**FPV racing quadcopter: product brief**

**Who and why**
- Club pilots race small quadcopters through gates, flying by live video in goggles. They crash often and want to be back in the air before the next heat.

**Product**
- A ready-built quadcopter with camera and video link. The owner adds battery and radio receiver.
- 3,000 a year.
- Factory cost at most 120 US dollars, without battery and receiver.

**Targets**
- Flying mass at most 750 g, with battery and receiver.
- At most 425 mm across the outermost propeller tips, to pass club gates.
- Packs into 250 × 250 × 135 mm with propellers and battery off.
- Full-throttle thrust at least three times flying weight.
- Stands level with the battery fitted, with at least 10 mm under its lowest point.
- Camera tilt set by hand, from level to at least 40° up.
- A broken arm is changed at the track within ten minutes, with one hex key and no soldering.
- Flight controller set-up and video channel can be reached without opening the craft.
- A following pilot can see its tail.

**Must fit**
- Battery: four cells, 14.8 V, 1,500 mAh, 76 × 35 × 30 mm, 172 g, with an XT60 plug on a 135 mm lead. Pushing the plug home takes up to 60 N. Once plugged in, the lead must not reach a propeller.
- Receiver: six channels, 32 × 21 × 8 mm, 7 g.
- Flight controllers 36 mm square, with holes on a 30.5 mm square.
- Goggles on the 5.8 GHz analogue band.

**Environment**
- Outdoors, dry, up to 40 °C; dust, short grass and knocks.

## Design

**What the brief asks of the rotors**

Three times 750 g is 22 N, or 5.5 N from each rotor. That force, the gate size and the crashes settle most of the layout.

**Decisions**

1. **Propellers: 5 inch, on a square.** The motors stand 181.7 mm apart, so roll and pitch have the same lever. The diagonal is 257 mm, and 257 + 127 = 384 mm over the tips. Six-inch propellers would need the motors about 13 mm further out on each side to keep the same gap to the body. That gives a 293 mm diagonal and 445 mm over the tips, which is too wide.

2. **Motors: 2204 outrunners, 2,300 rpm per volt, direct drive.**
   - At 27,000 rpm I estimate 8.7 N and 0.08 N m for a narrow-bladed 5 × 4.5 propeller.
   - The motor gives 60 / (2π × 2,300) = 4.15 mN m per ampere, so this takes 19 A. Peak is 20 A, or 0.083 N m; continuous is 15 A, or 0.062 N m. Full throttle is therefore for bursts.
   - There is no reducer. The thrust passes through a washer and circlip into the lower of two 683 ball bearings, which are rated at roughly 100 N static.
   - Clockwise rotors have left-hand nuts.

3. **Four separate arms under one top plate.** A one-piece frame has fewer joints, but one broken corner scraps it. Here each arm carries its motor, leg and conductor board. It slides up two 2.5 mm dowels into a socket and takes three M3 screws from below. Nuts, spacers and dowels are pressed into the 3 mm top plate, so nothing above it has to come off.

4. **Phenolic laminate for the frame.** Carbon laminate is several times stiffer and takes harder crashes, but the cost aim decides for phenolic.
   - The rear arm is 25 mm wide where it leaves the plate. 8.7 N × 61 mm = 530 N mm; over 25 × 3² / 6 = 37 mm³ that is 14 MPa. Phenolic breaks at around 100 MPa. Pushing the battery plug home on the ground puts about 31 N on the rear left leg, which makes 50 MPa.
   - With a modulus near 8 GPa the motor rises about 1.5 mm at full thrust.
   - Front and rear arms each serve left and right, turned over.

5. **Battery underneath.** On top it would compete with receiver, video transmitter and antenna for the same room. Below, it hangs from a 2 mm plate between the arms' roots, held by a foam pad and a strap. Legs 47 mm long with 3 mm feet put the strap 14 mm above the ground. They stand under the motors and share their screws.

6. **Speed controllers in the middle, plugged in.** Out on the arms they would be hit first and be replaced with every arm. Four like boards plug into the main board, with a plug at one end and a socket at the other, so they can't go in backwards. The main board crosses two phases of each right-hand motor, so the diagonal pairs turn opposite ways.

7. **An aluminium deck over the controllers.** It lies 2.9 mm above them, and 3 mm soft pads fill the gap. It holds the boards down, spreads their heat, and carries transmitter, receiver and canopy.

8. **Battery plug at the tail, standing upright.** Two spacers under the main board, 9 and 10 mm to either side of the XT60, take its 60 N into the top plate; a third stands further right. A clip on the tail light's lens holds the lead opposite the plug, so that its loop stays midway between the rear propellers.

9. **Camera in a U-bracket.** Two screws are the pivot; two more run in arc slots whose ends stop the tilt at 0 and 45°. At full thrust everything aboard weighs 34.8 N / 0.67 kg = 52 N per kg, so the 14 g camera weighs 0.7 N. Even 10 mm off the pivot that is 7 mN m, or 0.5 N of friction at each of the two slot screws, 7 mm out.

10. **A formed polycarbonate canopy, 0.9 mm thick.** At 3,000 a year one raised forming tool costs far less than an injection mould of this size. A 13 mm hole on the left reaches the USB socket; a 15 mm hole on the right reaches the channel button.

**Power and wiring**
- Battery current runs through the XT60, the main board's copper, the controllers and the arm boards. Beyond the battery's own lead, the only loose wires in this path are the short motor leads, soldered to the arm boards.
- Two converters behind a 2 A fuse make 5 V for camera, flight controller and receiver, and 12 V for transmitter and tail light.
- Thin plug-in leads serve flight controller, receiver, camera, transmitter and light. A looped coaxial lead runs to the antenna's jack.

**How each family is made**
- Arms and plates: routed from sheet, with no shape tooling. Inside corners are rounded for the cutter.
- Deck, antenna bracket, camera bracket: laser-cut 5052 aluminium, folded and anodised.
- Canopy: vacuum-formed with 3° draft, then trimmed and drilled.
- Tail lens, legs (nylon), feet (TPE): injection-moulded, with draft.
- Pads and label: die-cut.
- Circuit boards: FR4, etched, placed and soldered.
- Bought: motors, propellers, camera, 200 mW 32-channel transmitter, antenna, connectors, standoffs, screws.

**Assembly**
1. Press nuts, spacers and dowels into the top plate.
2. Fit the main board, posts, flight controller and speed controllers.
3. Fit the deck with transmitter and receiver; plug both in on top of it; add the antenna bracket. An owner who adds the receiver later does so with antenna and canopy off.
4. Fit aerial holder, camera, tail light and bottom plate.
5. Fit the canopy, then the antenna through it.
6. Slide up the finished arms, three screws each.
7. Fit the propellers, then the battery.

In service, take off the battery and undo three screws, and the arm drops out past the bottom plate.

**Check against the brief**
- Mass, 750 g: met. The budget is 639 g; the parts add up to an estimated 670 g.
- Tips, 425 mm: met, 384 mm.
- Packed size, 250 × 250 × 135 mm: met, 222 × 212 × 120 mm.
- Thrust, three times weight: to be tested. On a sagging battery I expect 6.3 N a rotor, so 25.2 / 6.6 = 3.8 times.
- Ground clearance, 10 mm: met, about 14 mm under strap and receiver aerials. Four like legs keep it level.
- Camera tilt, 40°: the range is met, 45°, and the case clears the bracket's floor by 0.6 mm at the tightest angle. Setting it by hand is to be tested: the pilot pushes the lens through the nose slot against the washers' friction, and the screws that set this friction lie under the canopy.
- Arm change: one 2 mm key, three screws and no soldering, given a spare arm for that corner with motor, leg and propeller fitted, since the propeller's nut needs a spanner. The time is to be tested.
- Set-up and channel access: each has its hole in the canopy, but reach is to be tested. The set-up plug must pass 13 mm inside the wall, and the channel button lies about 4 mm above its hole's centre.
- Tail seen from behind: the lamps shine backward through the clear lens; daylight range to be tested.
- Plug force, 60 N: to be tested.
- Lead clear of propellers: missed. In the clip the margin is small and still to be tested, and slack must be drawn down through it. A pilot may forget the clip. The lead can then run about 60 mm from the pack to the main board's edge, 30 mm up through a blade's path and 20 mm over to the plug: 110 mm, and it is 135 mm long. Since a blade could then cut a live lead, a fixed guard must keep the lead away before release. A plain wall beside the board won't do: the lead can pass outside it and over its top, and the 13 mm between plug and left propeller must also take the pilot's fingers. Still to be worked out is a guard that lets the plug go home only when the lead runs inside it; the model doesn't have one.
- Battery, receiver and flight controller fit: met. The 76 × 35 × 30 mm pack hangs free between the legs, the receiver has about 9 mm above it, and the 36 mm controller has 46 mm between the speed controllers and standoffs on a 30.5 mm square.
- 5.8 GHz video: met by the bought transmitter.
- Dust, short grass and knocks: to be tested. The blades turn 70 mm above the ground, but motors and canopy tail are open, so the boards may need a coating.
- 40 °C air: to be tested. I estimate 113 °C at the controllers' transistors in 45 °C air when a battery is emptied at 20 A a motor. 
- Cost, 120 dollars: not costed; parts, tooling and labour must be priced before release. Phenolic sheet, arms that serve both sides, like controllers and the formed canopy serve it.

**Weak spots still open**
- Phenolic arms break in crashes that carbon would survive. If trials break too many, they must be thicker.
- Propellers clear the canopy by about 3 mm, and arm flex takes some of that. Flex and play have to be added up, and the canopy narrowed if a tip can touch.
- At full thrust each motor draws about 19 A, over its 15 A continuous rating. Whether it stays under the 20 A peak hangs on my torque estimate: measure it, and cap the throttle if it doesn't.
- Full throttle draws about 80 A through an XT60 rated at 60 A continuous, for seconds only. If the plug overheats in such a burst, the current must be limited.
- The main supply has no fuse, since a blown one would drop the craft. Pulling the plug is the only switch, and it puts a hand between the rear propellers. The pilot must therefore disarm the rotors by radio first. The factory sets the flight controller to keep them stopped from plugging in until they are armed, and to stop them when the signal is lost. Some receivers then go on sending the last throttle, so the instructions packed with the craft tell the owner to set the receiver's failsafe to stop the rotors, and to try it with the propellers off before the first flight. The buyer has yet to be asked about flying unfused and about a switch out of the propellers' reach.

design.py (build123d, millimetres) builds the pieces and their assembly, and ends with product, the parts list, where each made piece names the folder of its shop programs. Its other words: bodies: what moves as one, the first standing still; joins: how the copies of a body hold; joints: a tree, each at 0 in the pose drawn; holds_by: the pair that keeps a setting, or hand, or load; flexible: thin and springy; stops: copies that meet at the end of a range; cables: drawn only; order: each copy with the way it comes from, and how far; show: about six seconds of the product at work; in_place: wound, tied or threaded where it sits; yearly: how many are made in a year; spec: the ratings, loads, sizes and flows of such a product; drives: what moves each axis; balances: it walks, flies, swims or balances. Part 1 of 2:

FILE: design.py
"""FPV racing quadcopter: x to the right, y toward the nose, z up, origin on the floor under the middle of the rotors."""
import functools
import math

from build123d import *

# Rotors
DIAGONAL = 257
MOTOR_XY = DIAGONAL / 2 / math.sqrt(2)
ROTORS = {  # name: side, end, spin seen from above, turn of the bell, turn of the propeller
    "front left": (-1, 1, -1, 16, 45), "front right": (1, 1, 1, 10, 135), "rear right": (1, -1, -1, 1, 45), "rear left": (-1, -1, 1, 54, 135)}

# Heights, from the floor up
FOOT_D, FOOT_T, LEG_H = 11, 3, 47
PLATE_T, ARM_T, BOTTOM_T, DECK_T = 3, 3, 2, 1
THIN_BOARD, BOARD_T = 1, 1.6
SPACER_H, HANGER_H, POST_H, STANDOFF_H = 3, 5, 12, 6
STRIP_Z = FOOT_T + LEG_H
ARM_Z = STRIP_Z + BOARD_T + ARM_T  # upper face of the arms, which are screwed under the top plate
BOTTOM_Z = ARM_Z - HANGER_H - BOTTOM_T
PLATE_TOP = ARM_Z + PLATE_T
MAIN_Z = PLATE_TOP + SPACER_H
MAIN_TOP = MAIN_Z + BOARD_T
MATED = 7.5  # a pair of bullet connectors pushed home
ARM_MATED = ARM_T + PLATE_T + SPACER_H - 0.5  # the same with the arms' taller sockets; the rest is room for the laminates' tolerance
ESC_Z = MAIN_TOP + MATED
FC_Z = MAIN_TOP + STANDOFF_H
DECK_Z = MAIN_TOP + POST_H
DECK_TOP = DECK_Z + DECK_T
M3, M3_HOLE, M3_FREE, NUT_SEAT, NUT_T, CLINCH_SHANK, WASHER = 3, 3.2, 3.4, 4.2, 1.5, 0.9, (7, 0.5)
DOWEL_D, DOWEL_L, DOWEL_SEAT, DOWEL_HOLE = 2.5, 8, 2.48, 2.6  # a dowel leads by 1.3 before an arm's contacts meet

# Canopy: station y, shoulder half width and height, top half width and height, spine half width and rise; heights above the arms
CANOPY = [
    (-78, 28.2, 14, 25.4, 18.4, 9.0, 1.5),
    (-67, 29.0, 17, 24.8, 22.6, 8.4, 1.5),
    (-52, 29.9, 21, 22.5, 28.2, 7.7, 1.5),
    (-30, 31.2, 25, 19.0, 35.4, 6.5, 1.3),
    (-12, 31.4, 26, 17.0, 38.6, 5.8, 1.0),
    (16, 30.1, 26, 16.0, 39.8, 6.4, 0.4),
    (36, 28.4, 26, 17.0, 39.6, 9.0, 0.3),
    (48, 27.2, 26, 19.0, 39.2, 12.0, 0.3),
    (56, 31.8, 26, 22.0, 38.4, 13.6, 0.6),
    (68, 27.6, 28, 22.2, 37.4, 13.8, 1.2),
    (84, 23.4, 27, 19.4, 35.6, 11.4, 1.5),
    (100, 18.6, 26, 14.0, 33.6, 8.6, 1.7),
    (108, 15.2, 20, 11.6, 25.0, 7.0, 0.8),
    (118, 9.6, 9, 7.6, 11.5, 4.0, 0.2)]
HOOD_Y, HOOD_RUN, HOOD_RISE = 65.5, 1.5, 0.8  # the spine steps up here into the camera's hood
CANOPY_T, CANOPY_DRAFT, SKIRT_H, SPINE_RUN, CANOPY_STEP = 0.9, 3, 5, 2.2, 5
TAIL_Y, TAIL_H, TAIL_LEAN = -69.3, 22, 30  # the open tail is cut on a slant through this point, clear of the battery plug
TAIL_NOTCH_Y, TAIL_NOTCH_W, TAIL_NOTCH_RUN = -68.4, 16, (10, 2)
CHIN_Y, CHIN_LEAN, BROW_Y, LENS_SLOT_W, LENS_SLOT_H, LENS_SLOT_R = 116.5, 10, 100, 17, 10, 3.2
FRONT_SCREW, TAIL_SCREW, SIDE_HOLE = (41.5, 13), (-55, 13), 3.6  # y and height of the side screws
ANTENNA_Y, ANTENNA_HOLE = 17, 11
USB_HOLE, USB_H = 13, FC_Z + BOARD_T + 2 - ARM_Z  # in the left wall, for the flight controller's set-up lead
CHANNEL_HOLE, CHANNEL_H = 15, 18.8  # in the right wall, for a finger on the transmitter's channel button

# Arms, drawn for the right side: corners x, y, radius
ARM_OUTLINE = {
    1: [(1, 34, 2), (24, 34, 4), (33, 44, 6), (65, 51.5, 25), (96, 82, 0), (80, 100, 0), (61, 80.5, 25), (33, 72.5, 30), (1, 72.5, 2)],
    -1: [(1, -24, 2), (30.5, -24, 8), (90, -80.5, 0), (82, -100, 0), (34, -61.5, 10), (1, -61.5, 2)]}
PAD_R, PAD_BLEND, CLIP_HOLE = 15, 4, 7
LEAD_ANGLE = 36  # the motor leads point this far from straight inboard
LEAD_PADS, LEAD_HOLE, LEAD_LAND, LEAD_WINDOW_R = [(17, -1.8), (20, 0), (17, 1.8)], 1.7, 2.2, 1.5
ARM_BOLTS = {1: [(27, 56.5), (21, 39.5), (7, 67)], -1: [(27, -55), (22, -29), (7, -58)]}  # no head lies over the pack
ARM_DOWELS = {1: [(6, 38.5), (22, 68.5)], -1: [(6, -28.5), (19, -57.5)]}

# Plates, right halves from nose to tail: corners x, y, radius
TOP_PLATE = [(13, 104, 5), (18, 78, 8), (32.5, 68, 8), (32.5, 47, 6), (27, 36, 8), (27, -17, 8), (33, -27, 8), (33, -63, 6), (23.5, -79, 8), (18, -87.5, 4)]
BOTTOM_PLATE = [(27, 32.5, 4), (27, -22.5, 4)]  # it lies between the arms' roots, so that each arm drops out past it
HANGER_AT = [(22.5, 26), (22.5, -17)]
WINDOW_R = 2
PLATE_WINDOWS = [(0, 0, 20, 20), (0, 26, 26, 10), (0, 95, 12, 10), (0, -64, 7, 8)]  # x, y, width, length; the last is the LED lead's way

# Deck: it holds the ESCs down, spreads their heat and the transmitter's, and carries the canopy on four ears
DECK = [(15, 60, 3), (24, 54, 2), (24, 34.5, 2), (18, 31, 2), (18, 21, 2), (26, 16, 2), (26, -23, 2), (18, -28, 2), (18, -41, 2), (25.5, -45.5, 2), (25.5, -59.5, 0),
        (18, -59.5, 2), (15, -57, 2)]
DECK_BEND, EAR_W, EAR_R, EAR_END = 1, 9, 3, 4.5
DECK_WINDOWS = [(0, 19, 18, 8), (0, -39, 24, 10)]  # the receiver's lead comes up through the first
USB_NOTCH = (-8, 12.5)  # inner end and width

# Main board and what stands on it
MAIN_OUTLINE = [(24, 74, 4), (27, 38, 20), (27, -58, 4), (24.5, -63, 4), (24.5, -87.5, 10)]  # right half
BOARD_DOWELS = [(14, 70.5), (-21.5, -10)]
TAIL_BOLTS = [(0, -81), (14.5, -81), (-19, -78)]  # they take the battery plug's force into the top plate
XT60_AT, XT60_L, XT60_W, XT60_H, XT60_PITCH, XT60_HOLE, XT60_BEVEL = (-10, -78), 15.6, 8.2, 16, 7.2, 4.5, 2.6
XT60_GRIP, XT60_NOSE, XT60_CUP = 8.1, 7.7, 4.5  # the pack's XT60 female
LABEL_AT, LABEL_W, LABEL_L, LABEL_T = (9, -69.3), 27, 17, 0.2
BULLET_X, BULLET_PITCH, BULLET_D, BULLET_TAIL, BULLET_HOLE = 8.8, 4, 2, 1.6, 1.8
BULLET_L, BULLET_W, BULLET_PLUG_H, BULLET_PIN, BULLET_KEY = 13, 5.2, 2.5, 4.2, (2, 1.6)
ESC_Y, ESC_SPAN, ESC_W, ESC_L, ARM_PLUG_Y = 40, 28, 16, 34, 47.5
FC_SIZE, FC_HOLES = 36, 30.5  # the usual flight controller pattern
SH_DEEP, SH_HIGH, SH_PLUG_OUT = 2.9, 4.25, 2  # JST SH, 1 mm pitch
CAMERA_SOCKET_AT, VIDEO_SOCKET_AT, LED_LEAD_Y = (0, 69), (-10, -61), -59
FC_PORT, LINK_PORT = 13, 19  # from the middle to the backs of the controller's side sockets, and of the main board's

# Posts and legs
END_POSTS, MIDDLE_POST = [(21, 50.5), (21, -50.5)], (22, 11)
POST_AF, POST_STUD, POST_THREAD, STANDOFF_THREAD = 5.5, 6, 6, 4.5
LEG_TOP_D, LEG_FOOT_D, LEG_BORE, LEG_WAIST, LEG_CORE, LEG_ROOT_R = 8.2, 7.3, 4.6, 4.1, 20, 0.4
LEG_FLANGE_D, LEG_FLANGE_T, LEG_PILOT_H, LEG_RIB_T, LEG_RIB_H, FOOT_STEM = 26, 2, 1.4, 1.6, 28, (4.9, 6)

# Motor 2204, from its mounting face up
BELL_D, BELL_BORE, BELL_FROM, CAP_FROM, CAP_RIM, SEAT_H, SEAT_D = 27.9, 25.9, 4, 11.5, 13.4, 16, 10
WINDOWS, WINDOW_W, WINDOW_FROM, WINDOW_FLOOR, STUB_D, STUB_L = 5, 6.2, 5.2, 12, 5, 14.8
BASE_D, BASE_T, TUBE_D, TUBE_H, MOUNT = 26, 3.5, 9.5, 12.5, (16, 19)
STATOR_D, STACK, STACK_FROM, TEETH, TOOTH_W, MAGNETS, AIR_GAP = 22, 4, 6, 12, 1.8, 14, 0.25
SHAFT_D, BEARING_D, BEARING_W, BEARING_AT, WASHER_T, CLIP_T, GROOVE_D = 3, 7, 3, (1.6, 9.5), 0.4, 0.5, 2.3  # bearings 683ZZ
SLEEVE = [(13, 4.2, 3.3), (16.5, 3.9, 3.2), (19.5, 2.9, 2.6), (22.3, 1.1, 0.7)]  # radius, half width, height

# Propeller 5045, blunt tips: radius, chord, thickness, height of the leading edge, share of the pitch; packed apart
PROP_PITCH, HUB_D, HUB_H, HUB_BORE, HUB_BAND = 114, 12, 8, 5.05, (1.6, 4.8)
BLADE = [(4, 7.8, 3, 3.4, 0.07), (9, 8.4, 2.4, 4.7, 0.26), (15, 9.5, 1.9, 5.9, 0.6), (25, 10.8, 1.4, 6.4, 1), (38, 10.8, 1.1, 5.8, 1), (52, 9.2, 0.9, 5.2, 1), (63.4, 7, 0.7, 4.8, 1)]
CAMBER, BLADE_EDGE = 0.03, 0.25  # of the chord; the trailing edge's thickness, and the parting land in the round nose

# Camera and bracket
CAMERA_AT, CAMERA_W, CAMERA_BACK, CAMERA_FRONT, LENS_D, LENS_TIP = (0, 96, ARM_Z + 20), 26, 8, 4, 14, 17.5
TILT, LOCK_R, LOCK_ANGLE, M2, M2_HOLE, WAVE_WASHER = 45, 7, 225, 2, 2.3, (2.2, 5, 0.5)
BRACKET_T, BRACKET_BEND, BRACKET_BACK, BRACKET_FRONT, BRACKET_SCREW = 1.5, 1.5, 20, 5, (6.5, 81)

# LED bar, with the clip for the pack's lead
LED_Y, LED_BOARD_L, LED_BOARD_H, LENS_WALL, LENS_DRAFT = -79, 40, 10, 1.5, 1
LED_LENS_L, LED_LENS_W, LED_SCREW, LED_EAR_T, LED_WIRE_PITCH, LED_WIRE_HOLE = 44, 8.5, (17.5, -70.5), 2, 2.5, 0.9
LENS_CORNER_R, LENS_INSIDE_R, CORE_DRAFT = 2.5, LENS_WALL / 2, 0.5
LENS_RIB_X, LENS_RIB_T, LENS_RIB_R, LED_SLOT_W = LED_BOARD_L / 2 - 1.7, 1.1, 0.4, THIN_BOARD + 0.4
LENS_NOTCH_W, LENS_NOTCH_H, SHUT_OFF = 7.2, 8.5, 4  # way for the board's socket: width at its foot, depth, and lean of its sides
CLIP_Y, CLIP_PITCH, CLIP_SEAT, CLIP_THROAT, CLIP_SIZE = -90.3, 5, 3.1, 2.3, (12, 2.5)  # each seat grips one 3.3 wire; width and thickness
CLIP_X = -XT60_AT[0]  # opposite the XT60, so that the lead's loop stands midway between the rear propellers

VTX_AT, VTX_SIZE, HEAT_PAD, BUTTON_L, TIE_X, TIE_W, TIE_T = (12, -10.5), (30, 21, 4.5), (22, 17, 1), 2.3, (-4, 6), 2.5, 1
ESC_PAD, ESC_PAD_Y = (34, 8, 3), (ESC_Y - 13, ESC_Y + 11)  # pressed down to the boards, over the supply plugs, and over the switches and phase sockets
RX_Y, RX_SIZE, TAPE_SIZE, RX_PLUG, RX_PLUG_IN = 46, (21, 32, 8), (19, 26, 1), (16, 12, 5), 6
HOLDER_SIZE, HOLDER_PILOT, HOLDER_HOLE, HOLDER_BORE, HOLDER_DROP, AERIAL_LEAN = (21, 9, 4.5), 5, 5.2, 3, 5, 45
TUBE_SIZE, TUBE_FROM, TUBE_SEAT = (1.8, 3, 45), 4, 11  # bore, outside and length of an aerial's tube; where it starts, and where its socket ends
SHELF_H, SHELF_W, SHELF_L, SHELF_Y = 8.5, 24, 52, (6.5, 23)
SMA_D, SMA_HOLE, SMA_FLAT, SMA_AF, SMA_L, SMA_WASHER_T = 6.35, 6.5, 5.9, 8, 15, 0.5  # SMA, 1/4-36 with a flat; long enough to bring the antenna's nut above the canopy
SHELF_Z = DECK_TOP + SHELF_H
CAP_D, CAP_TOP, CAP_SEAM, CAP_RING_D, CAP_STEP_D, CAP_BUTTON_D, STEM_D = 36, 65.5, 57, 29, 20, 13.5, 4  # heights above the arms

# Battery, pad and strap
PACK_SIZE, PAD_SIZE, STRAP_W, STRAP_T, PACK_LEAD_D, PACK_LOOP_Y = (35, 76, 30), (30, 50, 2), 16, 1.2, 3.3, -58
PAD_Y = (BOTTOM_PLATE[0][1] + BOTTOM_PLATE[1][1]) / 2
PACK_Z = BOTTOM_Z - PAD_SIZE[2] - PACK_SIZE[2]
PARKED = ((PACK_SIZE[0] + XT60_W) / 2, 36, PACK_Z + 11)  # until the flight the pack's plug waits here, its 135 mm lead under the strap

UP, DOWN = (Align.CENTER, Align.CENTER, Align.MIN), (Align.CENTER, Align.CENTER, Align.MAX)
SIDES = (1, -1)


def tan(degrees):
    return math.tan(math.radians(degrees))


def polar(radius, degrees):
    return radius * math.cos(math.radians(degrees)), radius * math.sin(math.radians(degrees))


def both_sides(*points):
    return [(side * x, y) for x, y in points for side in SIDES]


def rounded_outline(corners):
    """A face through corners x, y, each rounded to its radius."""
    with BuildSketch() as outline:
        with BuildLine():
            Polyline(*[(x, y) for x, y, _ in corners], close=True)
        make_face()
        for x, y, radius in corners:
            if radius:
                fillet(outline.vertices().sort_by_distance((x, y, 0))[0], radius)
    face = outline.face()
    return face if face.normal_at().Z > 0 else -face


def symmetric(half):
    return rounded_outline(half + [(-x, y, radius) for x, y, radius in reversed(half)])


def faired(rows, at):
    """The row at a station, on a smooth curve through the given rows that never overshoots them."""
    rates = [[(v - u) / (b[0] - a[0]) for u, v in zip(a, b)] for a, b in zip(rows, rows[1:])]
    slopes = [rates[0], *([2 * p * q / (p + q) if p * q > 0 else 0 for p, q in zip(a, b)] for a, b in zip(rates, rates[1:])), rates[-1]]
    k = min(max(sum(row[0] <= at for row in rows) - 1, 0), len(rows) - 2)
    step = rows[k + 1][0] - rows[k][0]
    t = (at - rows[k][0]) / step
    return [(1 + 2 * t) * (1 - t) ** 2 * a + t * (1 - t) ** 2 * step * p + t * t * (3 - 2 * t) * b + t * t * (t - 1) * step * q
            for a, b, p, q in zip(rows[k], rows[k + 1], slopes[k], slopes[k + 1])]


# Canopy; its origin lies on the upper face of the arms

def canopy_section(y, wall, floor, hood):
    _, shoulder, shoulder_h, top, top_h, spine, rise = faired(CANOPY, y)
    rise += hood
    rate = [b - a for a, b in zip(faired(CANOPY, y - 0.5), faired(CANOPY, y + 0.5))]
    across, down = wall * math.hypot(1, rate[1]), wall * math.hypot(1, rate[4])
    skirt = shoulder - across + (shoulder_h - floor) * tan(CANOPY_DRAFT)
    foot_h = top_h - down + 0.1 * (top - spine - SPINE_RUN)
    right = [Vector(skirt, y, floor), Vector(shoulder - across, y, shoulder_h - 0.2 * down), Vector(top - 0.4 * across, y, top_h - 0.95 * down),
             Vector(spine + SPINE_RUN - 0.2 * wall, y, foot_h), Vector(spine - 0.2 * wall, y, foot_h + rise)]
    left = [Vector(-p.X, y, p.Z) for p in right]
    edges = [Edge.make_line(left[0], right[0]), Edge.make_three_point_arc(right[4], (0, y, foot_h + rise + 0.05 * spine), left[4])]
    for side, p in zip(SIDES, (right, left)):
        edges += [Edge.make_line(p[0], p[1]), Edge.make_tangent_arc(p[1], (-side * tan(12), 0, 1), p[2]), Edge.make_line(p[2], p[3]), Edge.make_line(p[3], p[4])]
    return Face(Wire(edges))


@functools.cache
def canopy_body(wall, floor):
    """The canopy as a solid, from its floor up: the outside, or with a wall the room in it."""
    first, last = CANOPY[0][0], CANOPY[-1][0]
    count = round((last - first) / CANOPY_STEP)
    with BuildPart() as body:
        for hood, y, keep in ((0, HOOD_Y, Keep.TOP), (HOOD_RISE, HOOD_Y + HOOD_RUN, Keep.BOTTOM)):
            with BuildPart():
                loft([canopy_section(first + (last - first) * k / count, wall, floor, hood) for k in range(count + 1)])
                split(bisect_by=Plane.XZ.offset(-y), keep=keep)
        loft(body.faces().filter_by(Plane.XZ).sort_by(Axis.Y)[1:3])
        split(bisect_by=Plane((0, CHIN_Y - wall, SKIRT_H), z_dir=(0, 1, tan(CHIN_LEAN))), keep=Keep.BOTTOM)
    return body.part


def side_screw_plane(y, high, side):
    """Where a side screw bears on the canopy, with z along the wall's normal."""
    wall = lambda at: (row := faired(CANOPY, at))[1] + (row[2] - high) * tan(CANOPY_DRAFT)
    normal = Vector(side, wall(y - 0.5) - wall(y + 0.5)).normalized() + Vector(0, 0, tan(CANOPY_DRAFT))
    return Plane((side * wall(y), y, high), x_dir=Vector(0, 0, 1).cross(normal), z_dir=normal)


TAIL_PLANE = Plane((0, TAIL_Y, TAIL_H), x_dir=(1, 0, 0), z_dir=(0, -1, -tan(TAIL_LEAN)))
SIDE_PLANES = [side_screw_plane(*screw, side) for screw in (FRONT_SCREW, TAIL_SCREW) for side in SIDES]
POSTS = both_sides(*END_POSTS, MIDDLE_POST)
FC_BOLTS = both_sides((FC_HOLES / 2, FC_HOLES / 2), (FC_HOLES / 2, -FC_HOLES / 2))
MAIN_BOLTS = POSTS + FC_BOLTS + TAIL_BOLTS
ARM_NUTS, ARM_PINS = (both_sides(*places[1], *places[-1]) for places in (ARM_BOLTS, ARM_DOWELS))
TAIL_NOTCH = [(side * (TAIL_NOTCH_W / 2 + far * TAIL_NOTCH_RUN[0]), TAIL_NOTCH_Y - far * TAIL_NOTCH_RUN[1]) for side, far in ((-1, 0), (-1, 2), (1, 2), (1, 0))]


@functools.cache
def make_canopy():
    with BuildPart() as canopy:
        add(canopy_body(0, SKIRT_H))
        add(canopy_body(CANOPY_T, 0), mode=Mode.SUBTRACT)
        split(bisect_by=TAIL_PLANE, keep=Keep.BOTTOM)
        with BuildSketch(Plane.XY.offset(LENS_SLOT_H)):
            with Locations((0, BROW_Y + 15)):
                RectangleRounded(LENS_SLOT_W, 30, LENS_SLOT_R)  # the lens looks out here at every tilt
            with Locations((0, ANTENNA_Y)):
                Circle(ANTENNA_HOLE / 2)
            Polygon(*TAIL_NOTCH, align=None)
        extrude(amount=40, mode=Mode.SUBTRACT)
        with Locations(*SIDE_PLANES):
            Cylinder(SIDE_HOLE / 2, 6, mode=Mode.SUBTRACT)
        with BuildSketch(Plane.YZ):
            with Locations((0, USB_H)):
                Circle(USB_HOLE / 2)
        extrude(amount=-40, mode=Mode.SUBTRACT)
        with BuildSketch(Plane.YZ):
            with Locations((VTX_AT[1], CHANNEL_H)):
                Circle(CHANNEL_HOLE / 2)
        extrude(amount=40, mode=Mode.SUBTRACT)
    return canopy.part



def motor_place(end, side=1):
    """A motor's mounting face in plan, with x along its leads."""
    return Location((side * MOTOR_XY, end * MOTOR_XY), (0, 0, 90 + side * (90 + end * LEAD_ANGLE)))


def bullet_holes(x, y):
    return [(x + k * BULLET_PITCH, y) for k in (-1, 0, 1)]


@functools.cache
def arm_blank(end):
    """What an arm and its board share: outline, screw and dowel holes, and motor slots."""
    with BuildSketch() as blank:
        add(rounded_outline(ARM_OUTLINE[end]))
        with Locations(motor_place(end)):
            Circle(PAD_R)
        fillet(blank.vertices().sort_by_distance(motor_place(end).position)[:2], PAD_BLEND)
        with Locations(*ARM_BOLTS[end]):
            Circle(M3_HOLE / 2, mode=Mode.SUBTRACT)
        with Locations(*ARM_DOWELS[end]):
            Circle(DOWEL_HOLE / 2, mode=Mode.SUBTRACT)
        with Locations(motor_place(end)):
            Circle(CLIP_HOLE / 2, mode=Mode.SUBTRACT)
            with PolarLocations(sum(MOUNT) / 4, 4, 45):
                SlotCenterToCenter((MOUNT[1] - MOUNT[0]) / 2, M3_HOLE, mode=Mode.SUBTRACT)  # motor holes 16 and 19 apart, either way round
    return blank.face()


def arm(end):
    with BuildSketch() as lead_window:
        Polygon(*LEAD_PADS, *[(x - 1, y) for x, y in (LEAD_PADS[2], LEAD_PADS[0])], align=None)
        offset(amount=LEAD_WINDOW_R)
    with BuildPart() as plate:
        with BuildSketch():
            add(arm_blank(end))
            with Locations((BULLET_X - 2, end * ARM_PLUG_Y)):
                RectangleRounded(BULLET_L + 6, BULLET_W + 1.4, WINDOW_R, mode=Mode.SUBTRACT)  # room for the plug
            with Locations(motor_place(end)):
                add(lead_window.sketch, mode=Mode.SUBTRACT)
        extrude(amount=ARM_T)
    return plate.part


def make_front_arm():
    return arm(1)


def make_rear_arm():
    return arm(-1)


def windows(sizes):
    with BuildSketch() as cut_outs:
        for x, y, width, length in sizes:
            with Locations((x, y)):
                RectangleRounded(width, length, WINDOW_R)
    return cut_outs.sketch


def make_top_plate():
    """The frame's backbone: every nut, spacer and dowel is pressed into it, so that each part comes off by its own screws."""
    with BuildPart() as plate:
        with BuildSketch():
            add(symmetric(TOP_PLATE))
            add(windows(PLATE_WINDOWS), mode=Mode.SUBTRACT)
            with Locations(*both_sides((BULLET_X, ARM_PLUG_Y), (BULLET_X, -ARM_PLUG_Y))):
                RectangleRounded(BULLET_L + 1.6, BULLET_W + 1.4, WINDOW_R, mode=Mode.SUBTRACT)
            with Locations(XT60_AT):
                SlotCenterToCenter(XT60_PITCH, XT60_HOLE + 3, rotation=90, mode=Mode.SUBTRACT)
            with Locations(*ARM_NUTS, *MAIN_BOLTS, *both_sides(LED_SCREW, *HANGER_AT)):
                Circle(NUT_SEAT / 2, mode=Mode.SUBTRACT)
            with Locations(*ARM_PINS, *BOARD_DOWELS):
                Circle(DOWEL_SEAT / 2, mode=Mode.SUBTRACT)
            with Locations(*both_sides(BRACKET_SCREW)):
                Circle(M3_HOLE / 2, mode=Mode.SUBTRACT)
            with Locations((0, BRACKET_SCREW[1])):
                Circle(HOLDER_HOLE / 2, mode=Mode.SUBTRACT)
        extrude(amount=PLATE_T)
    return plate.part


def make_bottom_plate():
    with BuildPart() as plate:
        with BuildSketch():
            add(symmetric(BOTTOM_PLATE))
            with Locations(*both_sides(((PACK_SIZE[0] + STRAP_T) / 2, 0))):
                SlotOverall(STRAP_W + 5, 3, rotation=90, mode=Mode.SUBTRACT)
            with Locations(*both_sides(*HANGER_AT)):
                Circle(M3_HOLE / 2, mode=Mode.SUBTRACT)
        extrude(amount=BOTTOM_T)
    return plate.part


# Deck and antenna bracket: bent aluminium, each with its origin on its underside

EAR_ANGLE = 90 - CANOPY_DRAFT
EAR_SEATS = [Pos(0, 0, ARM_Z - DECK_Z) * plane.offset(-CANOPY_T).location for plane in SIDE_PLANES]  # on each ear's outer face, z along its screw
VTX_TIES = [(VTX_AT[0] + x, VTX_AT[1]) for x in TIE_X]


def ear_bend(seat):
    """Where an ear's bend starts, with x pointing outward, and the straight run from the bend's end to the screw."""
    normal = Plane(seat).z_dir
    out, (sideways, down) = Vector(normal.X, normal.Y).normalized(), polar(1, EAR_ANGLE)
    run = (-DECK_BEND + (DECK_BEND + DECK_T) * sideways - seat.position.Z) / down
    return Plane(Vector(seat.position.X, seat.position.Y) - out * ((DECK_BEND + DECK_T) * down + run * sideways), x_dir=out, z_dir=(0, 0, 1)), run


def ear_tab(start, screw):
    """An ear in the flat, along x from start to past its screw."""
    with BuildSketch() as tab:
        add(rounded_outline([(start, -EAR_W / 2, 0), (screw + EAR_END, -EAR_W / 2, EAR_R), (screw + EAR_END, EAR_W / 2, EAR_R), (start, EAR_W / 2, 0)]))
        with Locations((screw, 0)):
            Circle(NUT_SEAT / 2, mode=Mode.SUBTRACT)
    return tab.sketch


def deck_flat():
    """The deck up to the start of its bends."""
    with BuildSketch() as flat:
        add(symmetric(DECK))
        for seat in EAR_SEATS:
            with Locations(ear_bend(seat)[0].location):
                Rectangle(6, EAR_W, align=(Align.MAX, Align.CENTER))
        add(windows(DECK_WINDOWS + [(USB_NOTCH[0] - 15, 0, 30, USB_NOTCH[1])]), mode=Mode.SUBTRACT)
        with Locations(*[(x, y + way * (VTX_SIZE[1] + TIE_T) / 2) for x, y in VTX_TIES for way in SIDES]):
            RectangleRounded(TIE_W + 1.5, TIE_T + 1, 0.5, mode=Mode.SUBTRACT)
        with Locations(*POSTS):
            Circle(M3_HOLE / 2, mode=Mode.SUBTRACT)
    return flat.sketch


def make_deck():
    with BuildPart() as deck:
        extrude(deck_flat(), amount=DECK_T)
        for seat in EAR_SEATS:
            start, run = ear_bend(seat)
            hinge = Axis(start.origin - Vector(0, 0, DECK_BEND), start.y_dir)
            with BuildSketch(Plane(start.origin, x_dir=start.y_dir, z_dir=start.x_dir)):
                Rectangle(EAR_W, DECK_T, align=(Align.CENTER, Align.MIN))
            revolve(axis=hinge, revolution_arc=EAR_ANGLE)
            extrude((start * ear_tab(0, run)).rotate(hinge, EAR_ANGLE), amount=DECK_T, dir=Plane(seat).z_dir)
    return deck.part


def sma_section(diameter, across):
    """The jack's thread, or its hole, with the flat toward +y that keeps it from turning."""
    with BuildSketch() as section:
        Circle(diameter / 2)
        with Locations((0, across - diameter / 2)):
            Rectangle(diameter, 2, align=(Align.CENTER, Align.MIN), mode=Mode.SUBTRACT)
    return section.sketch


def shelf_hole():
    return Pos(0, ANTENNA_Y) * sma_section(SMA_HOLE, SMA_FLAT + SMA_HOLE - SMA_D)


def make_antenna_bracket():
    outer, inner, t, r = SHELF_W / 2, SHELF_W / 2 - BRACKET_T, BRACKET_T, BRACKET_BEND
    with BuildPart() as bracket:
        with BuildSketch(Plane.XZ.offset(-SHELF_Y[1])):
            add(symmetric([(outer, SHELF_H + t, r + t), (outer, t, r), (SHELF_L / 2, t, 0), (SHELF_L / 2, 0, 0), (inner, 0, r + t), (inner, SHELF_H, r)]))
        extrude(amount=SHELF_Y[1] - SHELF_Y[0])
        fillet(bracket.edges().filter_by(Axis.Z).filter_by(lambda edge: abs(edge.center().X) > outer + r), EAR_R)
        with Locations(*both_sides(MIDDLE_POST)):
            Hole(M3_FREE / 2)
        extrude(shelf_hole(), amount=SHELF_H + t, mode=Mode.SUBTRACT)
    return bracket.part


def make_leg():
    """It stands under a motor and shares its four screws; its origin lies on the flange's upper face, and its pilot enters the arm's board."""
    with BuildPart() as rib:
        for reach, drop in ((LEG_FLANGE_D - 2, LEG_FLANGE_T), (LEG_TOP_D + 0.6, LEG_RIB_H)):
            with BuildSketch(Plane.XY.offset(-drop)):
                Rectangle(reach, LEG_RIB_T - 2 * (drop - LEG_FLANGE_T) * tan(0.55))
        loft()
    with BuildPart() as leg:
        add(turned((LEG_BORE / 2, LEG_PILOT_H), (CLIP_HOLE / 2 - 0.4, LEG_PILOT_H), (CLIP_HOLE / 2 - 0.1, LEG_PILOT_H - 0.4), (CLIP_HOLE / 2 - 0.1, 0), (LEG_FLANGE_D / 2 + 0.1, 0),
                   (LEG_FLANGE_D / 2, -LEG_FLANGE_T), (LEG_TOP_D / 2, -LEG_FLANGE_T), (LEG_FOOT_D / 2, -LEG_H), (LEG_BORE / 2, -LEG_H)))
        Cylinder(LEG_BORE / 2, LEG_H, align=DOWN)
        with PolarLocations(0, 2, 0, 180):
            add(rib.part)
        under_flange = leg.faces().filter_by(Plane.XY).filter_by_position(Axis.Z, -LEG_FLANGE_T - 0.1, -LEG_FLANGE_T + 0.1)
        fillet(under_flange.face().inner_wires().edges(), LEG_ROOT_R)
        add(turned((0, LEG_PILOT_H), (LEG_BORE / 2, LEG_PILOT_H), (LEG_WAIST / 2, -LEG_CORE), (LEG_BORE / 2, -LEG_H), (0, -LEG_H)), mode=Mode.SUBTRACT)
        with Locations(*MOUNT_HOLES):
            Hole(M3_HOLE / 2)
    return leg.part


def make_foot():
    """Its stem is squeezed in the leg's bore, so that a skid can't shear it off."""
    stem, top = FOOT_STEM[0] / 2, FOOT_T + FOOT_STEM[1]
    with BuildPart() as foot:
        add(turned((0, 0), (FOOT_D / 2 - 0.3, 0), (FOOT_D / 2, FOOT_T), (stem, FOOT_T), (stem - 0.06, top - 0.8), (stem - 0.5, top), (0, top)))
        fillet(foot.edges().group_by(Axis.Z)[0], 1.2)
    return foot.part


def pad(width, length, thickness, radius):
    with BuildPart() as sheet:
        with BuildSketch():
            RectangleRounded(width, length, radius)
        extrude(amount=thickness)
    return sheet.part


def make_battery_pad():
    return pad(*PAD_SIZE, 4)


def make_tape_pad():
    return pad(*TAPE_SIZE, 2)


def make_heat_pad():
    return pad(*HEAT_PAD, 2)


def make_esc_pad():
    return pad(*ESC_PAD, 1.5)


def make_label():
    return pad(LABEL_W, LABEL_L, LABEL_T, 0.6)


# Camera bracket: its origin lies on the top plate, under the pivot

PIVOT_H = CAMERA_AT[2] - PLATE_TOP
STOP_GAP = math.degrees((M2_HOLE - M2) / 2 / LOCK_R)


def bracket_wing():
    """A side of the bracket in y and z, with the pivot hole and the arc slot whose ends stop the tilt."""
    with BuildSketch() as wing:
        add(rounded_outline([(-BRACKET_BACK, 0, 0), (BRACKET_FRONT, 0, 0), (BRACKET_FRONT, PIVOT_H + 5, 4.5), (-6, PIVOT_H + 5, 5), (-BRACKET_BACK, 8, 3)]))
        with Locations((0, PIVOT_H)):
            Circle(M2_HOLE / 2, mode=Mode.SUBTRACT)
        with BuildLine(mode=Mode.PRIVATE) as path:
            CenterArc((0, PIVOT_H), LOCK_R, LOCK_ANGLE + STOP_GAP, TILT - 2 * STOP_GAP)
        SlotArc(path.edges()[0], M2_HOLE, mode=Mode.SUBTRACT)
    return wing.sketch


def make_camera_bracket():
    outer, high = CAMERA_W / 2 + BRACKET_T, PIVOT_H + 6
    with BuildPart() as bracket:
        with BuildSketch(Plane.XZ.offset(-BRACKET_FRONT)):
            add(rounded_outline([(-outer, high, 0), (-outer, 0, BRACKET_BEND + BRACKET_T), (outer, 0, BRACKET_BEND + BRACKET_T), (outer, high, 0),
                                 (CAMERA_W / 2, high, 0), (CAMERA_W / 2, BRACKET_T, BRACKET_BEND), (-CAMERA_W / 2, BRACKET_T, BRACKET_BEND), (-CAMERA_W / 2, high, 0)]))
        extrude(amount=BRACKET_BACK + BRACKET_FRONT)
        extrude(Plane.YZ * bracket_wing(), amount=CAMERA_W, both=True, mode=Mode.INTERSECT)
        with Locations(*both_sides((BRACKET_SCREW[0], BRACKET_SCREW[1] - CAMERA_AT[1]))):
            Hole(M3_HOLE / 2)
        with Locations((0, BRACKET_SCREW[1] - CAMERA_AT[1])):
            Hole(HOLDER_HOLE / 2)
    return bracket.part


# LED bar: the lens's origin lies under the top plate, in the plane of the board's lamp face

LED_DEPTH = LED_BOARD_H + 0.4
LED_EAR_Y = LED_SCREW[1] - LED_Y


def led_lens_outside():
    with BuildPart() as lens:
        with BuildSketch():
            RectangleRounded(LED_LENS_L, LED_LENS_W, LENS_CORNER_R)
        extrude(amount=-LED_DEPTH - LENS_WALL, taper=LENS_DRAFT)
        fillet(lens.edges().group_by(Axis.Z)[0], LENS_INSIDE_R + LENS_WALL)
        with BuildSketch():
            with Locations(*both_sides((LED_SCREW[0], (LED_EAR_Y + 2) / 2 + 2))):
                RectangleRounded(8, LED_EAR_Y + 2, 3.5)
            with Locations(*both_sides((LED_SCREW[0], LED_LENS_W / 2 + 1))):
                Rectangle(8, 5)
        extrude(amount=-LED_EAR_T)
        with BuildSketch():
            with Locations((CLIP_X, (CLIP_Y - LED_Y - CLIP_SEAT - LED_LENS_W / 2 + 1.4) / 2)):
                RectangleRounded(CLIP_SIZE[0], LED_Y - CLIP_Y + CLIP_SEAT - LED_LENS_W / 2 + 1.4, 1)
            with Locations(*[(CLIP_X + side * CLIP_PITCH / 2, CLIP_Y - LED_Y) for side in SIDES]):  # the wires go in from behind, and their own pull keeps them there
                Circle(CLIP_SEAT / 2, mode=Mode.SUBTRACT)
                Polygon((CLIP_THROAT / 2, 0), (-CLIP_THROAT / 2, 0), (-CLIP_THROAT / 2, -2), (-CLIP_SEAT / 2 - 0.3, -3.5), (CLIP_SEAT / 2 + 0.3, -3.5), (CLIP_THROAT / 2, -2),
                        align=None, mode=Mode.SUBTRACT)
        extrude(amount=-CLIP_SIZE[1])
        for drop in (LED_EAR_T, CLIP_SIZE[1]):  # the roots of the ears and of the clip
            underside = lens.faces().filter_by(Plane.XY).filter_by_position(Axis.Z, -drop - 0.1, -drop + 0.1)
            fillet(underside.edges().filter_by(Axis.Y, reverse=True).filter_by_position(Axis.Y, -LED_LENS_W / 2, LED_LENS_W / 2), LENS_INSIDE_R)
    return lens.part


def lens_notch():
    """In the front wall, in x and z."""
    foot, rim = LENS_NOTCH_W / 2, LENS_NOTCH_W / 2 + LENS_NOTCH_H * tan(SHUT_OFF)
    return Plane.XZ.offset(-LED_LENS_W / 2) * symmetric([(rim, 0, 0), (foot, -LENS_NOTCH_H, LENS_INSIDE_R)])


def make_led_lens():
    """Its inside corners are rounded with half the wall and its outside ones with one wall more, so that a knock finds no notch."""
    with BuildPart() as room:
        with BuildSketch():
            RectangleRounded(LED_LENS_L - 2 * LENS_WALL, LED_LENS_W - 2 * LENS_WALL, LENS_CORNER_R - LENS_WALL)
        extrude(amount=-LED_DEPTH, taper=CORE_DRAFT)
        fillet(room.edges().group_by(Axis.Z)[0], LENS_INSIDE_R)
        with BuildSketch():
            with Locations(*both_sides((LENS_RIB_X, 0))):
                Rectangle(LENS_RIB_T, LED_LENS_W)  # ribs, slotted to guide the board
        extrude(amount=-LED_DEPTH, taper=-CORE_DRAFT, mode=Mode.SUBTRACT)
        fillet(room.edges(Select.LAST).filter_by_position(Axis.Z, -LED_DEPTH - 1, -1), LENS_RIB_R)
        with BuildSketch():
            with Locations((0, THIN_BOARD / 2)):
                Rectangle(LED_BOARD_L - 1, LED_SLOT_W)
        extrude(amount=-LED_DEPTH, taper=CORE_DRAFT)
    with BuildPart() as lens:
        add(led_lens_outside())
        add(room.part, mode=Mode.SUBTRACT)
        extrude(lens_notch(), amount=2, both=True, mode=Mode.SUBTRACT)
        with Locations(*both_sides((LED_SCREW[0], LED_EAR_Y))):
            Hole(M3_HOLE / 2)
    return lens.part


# The bought propellers: the blade along +x leads toward +y on the anticlockwise one

def blade_line(radius):
    """The blade's chord at a radius: trailing and leading edge as y, z, and the blade's thickness."""
    _, chord, thickness, high, share = faired(BLADE, radius)
    run, rise = polar(chord, math.degrees(math.atan(share * PROP_PITCH / (2 * math.pi * radius))))
    return (-run / 2, high - rise), (run / 2, high), thickness


BLADE_STATIONS = [BLADE[0][0] + (BLADE[-1][0] - BLADE[0][0]) * k / 15 for k in range(16)]


def blade_section(radius):
    """A NACA four-digit aerofoil, measured upright from its chord."""
    (y0, z0), (y1, z1), thickness = blade_line(radius)
    chord = math.hypot(y1 - y0, z1 - z0)
    upright = chord / (y1 - y0)

    def skin(s, side):
        half = 5 * (thickness - BLADE_EDGE) * (0.2969 * math.sqrt(s) - 0.126 * s - 0.3516 * s ** 2 + 0.2843 * s ** 3 - 0.1036 * s ** 4)
        return y1 + s * (y0 - y1), z1 + s * (z0 - z1) + upright * (4 * CAMBER * chord * s * (1 - s) + side * half) + side * BLADE_EDGE / 2

    with BuildSketch(Plane.YZ.offset(radius)) as section:
        with BuildLine():
            for side in SIDES:
                Spline(*[skin(s, side) for s in (0, 0.01, 0.04, 0.12, 0.3, 0.55, 0.8, 1)])
            for s in (0, 1):
                Line(skin(s, 1), skin(s, -1))
        make_face()
    return section.sketch.face()


def hub_bore():
    """It centres on the M5 stub, and leads in from below."""
    return turned((0, 0), (HUB_BORE / 2 + 0.4, 0), (HUB_BORE / 2, 0.4), (HUB_BORE / 2, HUB_H), (0, HUB_H))


@functools.cache
def make_ccw_propeller():
    with BuildPart() as blade:
        loft([blade_section(radius) for radius in BLADE_STATIONS])
    with BuildPart() as propeller:
        with PolarLocations(0, 2):
            add(blade.part)
        add(turned((0, 0), (HUB_D / 2 - 0.3, 0), *[(HUB_D / 2, z) for z in HUB_BAND], (HUB_D / 2 - 0.3, HUB_H), (0, HUB_H)))
        add(hub_bore(), mode=Mode.SUBTRACT)
    return propeller.part


def make_cw_propeller():
    with BuildPart() as propeller:
        add(mirror(make_ccw_propeller(), Plane.XZ, mode=Mode.PRIVATE))
    return propeller.part


# Circuit boards, bare

def board(outline, thickness, *holes):
    """A board with holes, each kind given as diameter and places."""
    with BuildPart() as laminate:
        extrude(outline, amount=thickness)
        for diameter, places in holes:
            with Locations(*places):
                Hole(diameter / 2)
    return laminate.part


def lead_pads(end):
    return [tuple((motor_place(end) * Pos(*at)).position)[:2] for at in LEAD_PADS]


def arm_board(end):
    return board(arm_blank(end), BOARD_T, (BULLET_HOLE, bullet_holes(BULLET_X, end * ARM_PLUG_Y)), (LEAD_HOLE, lead_pads(end)))


def make_front_arm_board():
    return arm_board(1)


def make_rear_arm_board():
    return arm_board(-1)


XT60_PINS = [(XT60_AT[0], XT60_AT[1] + way * XT60_PITCH / 2) for way in SIDES]
LED_LEAD_HOLES = both_sides((LED_WIRE_PITCH / 2, LED_LEAD_Y))
SOCKET_ROWS = (ESC_Y - ESC_SPAN / 2, ESC_Y + ESC_SPAN / 2, ARM_PLUG_Y)  # supply and signal in, phases out, phases down to the arm


def make_main_board():
    outline = symmetric(MAIN_OUTLINE)
    pins = [at for side, end, *_ in ROTORS.values() for y in SOCKET_ROWS for at in bullet_holes(side * BULLET_X, end * y)]
    return board(outline, BOARD_T, (M3_HOLE, MAIN_BOLTS), (DOWEL_HOLE, BOARD_DOWELS), (BULLET_HOLE, pins), (XT60_HOLE, XT60_PINS), (LED_WIRE_HOLE, LED_LEAD_HOLES))


def make_esc_board():
    outline = symmetric([(ESC_W / 2, ESC_L / 2, 1.5), (ESC_W / 2, -ESC_L / 2, 1.5)])
    return board(outline, BOARD_T, (BULLET_HOLE, bullet_holes(0, ESC_SPAN / 2) + bullet_holes(0, -ESC_SPAN / 2)))


def make_flight_controller():
    outline = symmetric([(FC_SIZE / 2, FC_SIZE / 2, 2.5), (FC_SIZE / 2, -FC_SIZE / 2, 2.5)])
    return board(outline, BOARD_T, (M3_HOLE, FC_BOLTS))


def make_led_board():
    outline = symmetric([(LED_BOARD_L / 2, LED_BOARD_H / 2, 0.6), (LED_BOARD_L / 2, -LED_BOARD_H / 2, 0.6)])
    return board(outline, THIN_BOARD)


# The bought motor, part by part; its leads leave along +x

MOUNT_HOLES = [polar(MOUNT[k % 2] / 2, 45 + 90 * k) for k in range(4)]


def turned(*profile):
    """A solid of revolution through corners r, z."""
    with BuildPart() as piece:
        with BuildSketch(Plane.XZ):
            with BuildLine():
                Polyline(*profile, close=True)
            make_face()
        revolve()
    return piece.part


def ring(bore, outside, low, high):
    return turned((bore / 2, low), (outside / 2, low), (outside / 2, high), (bore / 2, high))


def make_motor_base():
    with BuildPart() as base:
        with BuildSketch():
            Circle(BASE_D / 2)
            with PolarLocations(BASE_D / 2, 3, 90, 270):
                Circle(6.2, mode=Mode.SUBTRACT)
            with Locations((BASE_D / 2, 0)):
                RectangleRounded(12.4, 2 * SLEEVE[0][1], 3.5, mode=Mode.SUBTRACT)
            with Locations(*MOUNT_HOLES):
                Circle(M3 / 2, mode=Mode.SUBTRACT)
        extrude(amount=BASE_T)
        Cylinder(TUBE_D / 2 + 0.75, STACK_FROM, align=UP)
        Cylinder(TUBE_D / 2, TUBE_H, align=UP)
        Hole(BEARING_D / 2 - 0.6)
        Cylinder(BEARING_D / 2, BEARING_AT[0] + BEARING_W, align=UP, mode=Mode.SUBTRACT)
        with Locations((0, 0, BEARING_AT[1])):
            Cylinder(BEARING_D / 2, BEARING_W, align=UP, mode=Mode.SUBTRACT)
    return base.part


def make_motor_stator():
    with BuildPart() as stator:
        with BuildSketch(Plane.XY.offset(STACK_FROM)):
            Circle(STATOR_D / 2)
            Circle(STATOR_D / 2 - 0.9, mode=Mode.SUBTRACT)
            with PolarLocations(STATOR_D / 2, TEETH, 180 / TEETH):
                Rectangle(3, 1.2, mode=Mode.SUBTRACT)
            with PolarLocations(8, TEETH):
                Rectangle(5, TOOTH_W)
            Circle(6)
            Circle(TUBE_D / 2, mode=Mode.SUBTRACT)
        extrude(amount=STACK)
    return stator.part


def make_motor_windings():
    middle = STACK_FROM + STACK / 2
    with BuildPart() as coil:
        for radius, width, rise in ((6.2, 3.1, 3), (9.7, 4.8, 4)):
            with BuildSketch(Plane((radius, 0, middle), x_dir=(0, 1, 0), z_dir=(1, 0, 0))):
                RectangleRounded(width, STACK + rise, 0.4 * width)
        loft()
        with Locations((8, 0, middle)):
            Box(6, TOOTH_W, STACK, mode=Mode.SUBTRACT)
    with BuildPart() as windings:
        with PolarLocations(0, TEETH):
            add(coil.part)
        add(ring(13, 14.6, STACK_FROM - 2, STACK_FROM - 1))  # the phases' links under the coils
    return windings.part


def make_motor_sleeve():
    """Heat-shrink over the three leads, from the base down to the arm."""
    radius, half, high = SLEEVE[0]
    with BuildPart() as sleeve:
        for wall, mode in ((0, Mode.ADD), (0.4, Mode.SUBTRACT)):
            for r, width, height in SLEEVE:
                with BuildSketch(Plane.YZ.offset(min(r, SLEEVE[-1][0] - wall))):
                    Ellipse(width - wall, height - wall)
            loft(ruled=True, mode=mode)
        split(bisect_by=Plane.XY)
        with Locations((radius - 1, 0)):
            Box(2, 2 * half, high, align=UP)
            Box(2, 6, high - 0.4, align=UP, mode=Mode.SUBTRACT)
    return sleeve.part


def make_bearing_outer_ring():
    outside, lip = BEARING_D / 2, SHAFT_D / 2 + 0.55
    with BuildPart() as outer:
        add(turned((lip, 0.15), (3, 0.15), (3, 0), (outside, 0), (outside, BEARING_W), (3, BEARING_W), (3, BEARING_W - 0.15), (lip, BEARING_W - 0.15),
                   (lip, BEARING_W - 0.35), (3, BEARING_W - 0.35), (3, 0.35), (lip, 0.35)))  # with its two shields
        with Locations((0, 0, BEARING_W / 2)):
            with PolarLocations(2.5, 7):
                Sphere(0.65, rotation=(0, 0, 180))
    return outer.part


def make_bearing_inner_ring():
    middle = BEARING_W / 2
    return turned((SHAFT_D / 2, 0), (2, 0), (2, middle - 0.55), (1.83, middle - 0.2), (1.83, middle + 0.2), (2, middle + 0.55), (2, BEARING_W), (SHAFT_D / 2, BEARING_W))


def make_motor_bell():
    with BuildPart() as bell:
        add(turned((SHAFT_D / 2, TUBE_H), (2, TUBE_H), (2, TUBE_H + 0.4), (3.6, TUBE_H + 0.4), (4.6, SEAT_H - 1.8), (BELL_BORE / 2 - 0.9, CAP_RIM - 1),
                   (BELL_BORE / 2 - 0.9, CAP_FROM - 1), (BELL_BORE / 2, CAP_FROM - 1), (BELL_BORE / 2, CAP_FROM), (BELL_D / 2, CAP_FROM), (BELL_D / 2, CAP_RIM),
                   (SEAT_D / 2, SEAT_H), (STUB_D / 2, SEAT_H), (STUB_D / 2, SEAT_H + STUB_L - 0.5), (STUB_D / 2 - 0.5, SEAT_H + STUB_L), (0, SEAT_H + STUB_L),
                   (0, SEAT_H + 2), (SHAFT_D / 2, SEAT_H + 2)))
        with BuildSketch(Plane.XY.offset(WINDOW_FLOOR)):
            with PolarLocations(WINDOW_FROM + 8, WINDOWS):
                RectangleRounded(16, WINDOW_W, 2.5)
        extrude(amount=SEAT_H, mode=Mode.SUBTRACT)
    return bell.part


def make_motor_flux_ring():
    return ring(BELL_BORE, BELL_D, BELL_FROM, CAP_FROM)


def make_motor_magnets():
    with BuildPart() as magnets:
        with BuildSketch(Plane.XY.offset(STACK_FROM - 0.5)):
            Circle(BELL_BORE / 2)
            Circle(STATOR_D / 2 + AIR_GAP, mode=Mode.SUBTRACT)
            with PolarLocations(BELL_BORE / 2 - 1.25, MAGNETS):
                Rectangle(2, 1, mode=Mode.SUBTRACT)  # the bond line joins them
        extrude(amount=STACK + 1)
    return magnets.part


CLIP_Z = BEARING_AT[0] - WASHER_T - CLIP_T


def make_motor_shaft():
    r, groove = SHAFT_D / 2, GROOVE_D / 2
    return turned((0, 0), (r - 0.2, 0), (r, 0.2), (r, CLIP_Z), (groove, CLIP_Z), (groove, CLIP_Z + CLIP_T), (r, CLIP_Z + CLIP_T), (r, SEAT_H + 2), (0, SEAT_H + 2))


def make_motor_washer():
    return ring(SHAFT_D, 4.4, CLIP_Z + CLIP_T, BEARING_AT[0])

def make_motor_circlip():
    with BuildPart() as clip:
        add(ring(GROOVE_D, 5.4, CLIP_Z, CLIP_Z + CLIP_T))
        with Locations((2, 0, CLIP_Z)):
            Box(4, 1.9, 2, mode=Mode.SUBTRACT)
    return clip.part


# Bought connectors

def xt60_outline(inset):
    """The XT60's section, its long side along y and its bevelled minus pole toward -y."""
    x, y, bevel = XT60_W / 2 - inset, XT60_L / 2 - inset, XT60_BEVEL - 0.6 * inset
    return rounded_outline([(x, y, 0.5), (-x, y, 0.5), (-x, bevel - y, 0.3), (bevel - x, -y, 0.3), (x - bevel, -y, 0.3), (x, bevel - y, 0.3)])


def make_xt60_shell():
    with BuildPart() as shell:
        extrude(xt60_outline(0), amount=XT60_H)
        extrude(Pos(0, 0, XT60_H) * xt60_outline(0.7), amount=-8.5, mode=Mode.SUBTRACT)
        with GridLocations(0, XT60_PITCH, 1, 2):
            Hole(XT60_HOLE / 2 - 0.12)
    return shell.part


def make_xt60_pin():
    collar, tip = XT60_HOLE / 2 - 0.1, XT60_H - 1.5
    with BuildPart() as pin:
        add(turned((0, -BOARD_T - 1), (collar, -BOARD_T - 1), (collar, XT60_H - 8.5), (1.75, XT60_H - 8.5), (1.75, tip - 0.7), (1.1, tip), (0, tip)))
        with Locations((0, 0, tip)):
            Box(4, 0.4, 5, align=DOWN, mode=Mode.SUBTRACT)
            Box(0.4, 4, 5, align=DOWN, mode=Mode.SUBTRACT)
    return pin.part


def bullet_body(high):
    with BuildPart() as body:
        with BuildSketch():
            RectangleRounded(BULLET_L, BULLET_W, 1.5)
        extrude(amount=high)
        with Locations(*bullet_holes(0, 0)):
            Cylinder(BULLET_TAIL / 2, BOARD_T + 0.6, align=DOWN)
    return body.part


def make_bullet_plug():
    with BuildPart() as plug:
        add(bullet_body(BULLET_PLUG_H))
        with Locations((0, 0, BULLET_PLUG_H)):
            with Locations(*bullet_holes(0, 0)):
                Cylinder(BULLET_D / 2, BULLET_PIN, align=UP)
            chamfer(plug.edges().group_by(Axis.Z)[-1], 0.4)
            with Locations(*both_sides(BULLET_KEY)):
                Cylinder(0.5, 2, align=UP)  # keys
    return plug.part


def make_bullet_socket(mated):
    with BuildPart() as socket:
        add(bullet_body(mated - BULLET_PLUG_H))
        with Locations((0, 0, mated - BULLET_PLUG_H)):
            with Locations(*bullet_holes(0, 0)):
                CounterSinkHole(BULLET_D / 2, BULLET_D / 2 + 0.3, BULLET_PIN + 0.3)
            with Locations(*both_sides(BULLET_KEY)):
                Hole(0.6, 2.3)
    return socket.part


def make_sh_socket(ways):
    """Its mouth faces +z."""
    with BuildPart() as socket:
        Box(ways + 2, SH_DEEP, SH_HIGH, align=UP)
        with Locations((0, 0.2, 1)):
            Box(ways + 0.6, 1.7, SH_HIGH, align=UP, mode=Mode.SUBTRACT)
    return socket.part


def make_sh_plug(ways):
    with BuildPart() as plug:
        with Locations((0, 0.2, 1)):
            Box(ways + 0.64, 1.7, SH_HIGH - 1, align=UP)  # held by its friction ribs
        with Locations((0, 0, SH_HIGH)):
            Box(ways + 2, SH_DEEP - 0.2, SH_PLUG_OUT, align=UP)
    return plug.part


# Bought units

LOCK_AT = polar(LOCK_R, LOCK_ANGLE)
CAMERA_HOLES = [(side, y, z) for side in SIDES for y, z in ((0, 0), LOCK_AT)]
CAMERA_LEAD = (0, -CAMERA_BACK - 2, 7)


def make_camera():
    """Its origin is the pivot, and it looks along +y."""
    with BuildPart() as camera:
        with BuildSketch(Plane.XZ.offset(CAMERA_BACK)):
            RectangleRounded(CAMERA_W, CAMERA_W, 6)
        extrude(amount=-CAMERA_BACK - CAMERA_FRONT)
        chamfer(camera.faces().filter_by(Plane.XZ).edges(), 0.8)
        with Locations(Plane.ZX):
            add(turned((0, 0), (7.5, 0), (7.5, 7), (6, 7), (6, LENS_TIP - 4.5), (LENS_D / 2, LENS_TIP - 4), (LENS_D / 2, LENS_TIP - 0.5), (LENS_D / 2 - 0.5, LENS_TIP),
                       (5.4, LENS_TIP), (4.5, LENS_TIP - 1.2), (2.5, LENS_TIP - 0.5), (0, LENS_TIP - 0.3)))  # M12 lens in its holder
        with Locations((0, CAMERA_LEAD[1] + 1.5, CAMERA_LEAD[2])):
            Box(6, 3, 3)
        with Locations(*[Plane((side * CAMERA_W / 2, y, z), z_dir=(side, 0, 0)) for side, y, z in CAMERA_HOLES]):
            Cylinder(M2 / 2, 4.5, align=DOWN, mode=Mode.SUBTRACT)
    return camera.part


VTX_SOCKET = Plane((4 - VTX_SIZE[0] / 2, SH_HIGH - VTX_SIZE[1] / 2, VTX_SIZE[2] + SH_DEEP / 2), x_dir=(1, 0, 0), z_dir=(0, -1, 0)).location
VTX_AERIAL = (-VTX_SIZE[0] / 2, -3, VTX_SIZE[2] + 1.2)


def make_video_transmitter():
    """It lies on its shield can, with the channel button and its display at the +x end."""
    length, width, high = VTX_SIZE
    can = high - 1.2
    with BuildPart() as unit:
        Box(HEAT_PAD[0] + 1, HEAT_PAD[1] + 1, can, align=UP)
        with Locations((0, 0, can)):
            Box(length, width, high - can, align=UP)
        with Locations((length / 2 - 1.5, 0, can)):
            Box(3, 4.6, can - 0.2, align=DOWN)
        with Locations(Plane((length / 2, 0, can / 2), z_dir=(1, 0, 0))):
            Cylinder(1.3, BUTTON_L, align=UP)
        with Locations((length / 2 - 1.5, 5, can)):
            Box(3, 4, can - 0.2, align=DOWN)
        with Locations((VTX_AERIAL[0] + 2, VTX_AERIAL[1], high)):
            Box(4, 3, 2.4, align=UP)  # aerial socket, with the coax's plug on it
        add(VTX_SOCKET * make_sh_socket(3))
    return unit.part


def make_cable_tie():
    """Drawn shut round the transmitter and the deck, whose upper face is its origin."""
    inner = (VTX_SIZE[1], DECK_T + HEAT_PAD[2] + VTX_SIZE[2])
    with BuildPart() as tie:
        with BuildSketch(Plane.YZ):
            with Locations((0, inner[1] / 2 - DECK_T)):
                RectangleRounded(inner[0] + 2 * TIE_T, inner[1] + 2 * TIE_T, TIE_T)
                Rectangle(*inner, mode=Mode.SUBTRACT)
        extrude(amount=TIE_W / 2, both=True)
        with Locations((0, 0, inner[1] - DECK_T)):
            Box(4.7, 5, 3.6, align=UP)
    return tie.part


RX_PORT = Pos(0, RX_SIZE[1] / 2 - RX_PLUG_IN + RX_PLUG[1] / 2, RX_SIZE[2] / 2)


def make_receiver():
    """It lies on its origin, with its channel pins at the +y end."""
    with BuildPart() as unit:
        Box(*RX_SIZE, align=UP)
        fillet(unit.edges().filter_by(Axis.Z), 1.5)
        add(RX_PORT * make_channel_plug(0), mode=Mode.SUBTRACT)
    return unit.part


def make_channel_plug(ribs=0.04):
    """Its friction ribs stand a little over the width of its socket."""
    with BuildPart() as plug:
        Box(RX_PLUG[0] + ribs, *RX_PLUG[1:])
        chamfer(plug.edges().filter_by(Axis.Y).group_by(Axis.Z)[-1], 1)  # its key
    return plug.part


AERIALS = [Pos(0, 0, -HOLDER_DROP) * Rot(0, side * (180 - AERIAL_LEAN), 0) for side in SIDES]  # z along each tube


def make_aerial_holder():
    with BuildPart() as holder:
        with BuildSketch():
            SlotOverall(*HOLDER_SIZE[:2])
        extrude(amount=-HOLDER_SIZE[2])
        Cylinder(HOLDER_PILOT / 2, PLATE_T + BRACKET_T, align=UP)
        chamfer(holder.edges().group_by(Axis.Z)[-1], 0.4)
        Cylinder(HOLDER_PILOT / 2 + 1, HOLDER_DROP + 3, align=DOWN)
        with Locations(*AERIALS):
            Cylinder(TUBE_SIZE[1], TUBE_SEAT, align=UP)
            Cylinder(TUBE_SIZE[0] / 2, TUBE_SEAT, align=UP, mode=Mode.SUBTRACT)
            with Locations((0, 0, TUBE_FROM)):
                Cylinder(TUBE_SIZE[1] / 2, TUBE_SEAT, align=UP, mode=Mode.SUBTRACT)
        with Locations((0, 0, -HOLDER_DROP - 1)):
            Cylinder(HOLDER_BORE / 2, 20, align=UP, mode=Mode.SUBTRACT)
        with Locations(*both_sides((BRACKET_SCREW[0], 0))):
            Cylinder(M3 / 2, HOLDER_SIZE[2], align=DOWN, mode=Mode.SUBTRACT)
    return holder.part


def make_sma_bulkhead():
    """Its flange bears under the antenna bracket, at the origin."""
    with BuildPart() as jack:
        Cylinder(SMA_D / 2, SMA_L, align=UP)
        with Locations((0, SMA_FLAT - SMA_D / 2)):
            Box(SMA_D, 2, SMA_L, align=(Align.CENTER, Align.MIN, Align.MIN), mode=Mode.SUBTRACT)
        with BuildSketch():
            RegularPolygon(SMA_AF / 2, 6, major_radius=False)
        extrude(amount=-1.5)
        Box(6, 6, 6, align=DOWN)
        with Locations(Plane((0, 0, -4), z_dir=(0, -1, 0))):
            Cylinder(1.6, 8, align=UP)  # crimp sleeve
    return jack.part


def hexagon(across, low, high):
    with BuildPart() as bar:
        with BuildSketch(Plane.XY.offset(low)):
            RegularPolygon(across / 2, 6, major_radius=False)
        extrude(amount=high - low)
        add(turned((0, low), (across / 2 - 0.05, low), (0.6 * across, low + 0.06 * across), (0.6 * across, high - 0.06 * across), (across / 2 - 0.05, high), (0, high)), mode=Mode.INTERSECT)
    return bar.part


def make_sma_nut():
    with BuildPart() as nut:
        add(hexagon(SMA_AF, 0, 2))
        Hole(SMA_D / 2)
    return nut.part


# The antenna's parts have their origin on the upper face of the arms
SMA_TOP = SHELF_Z - ARM_Z + SMA_L
NECK_H = CAP_SEAM - 7
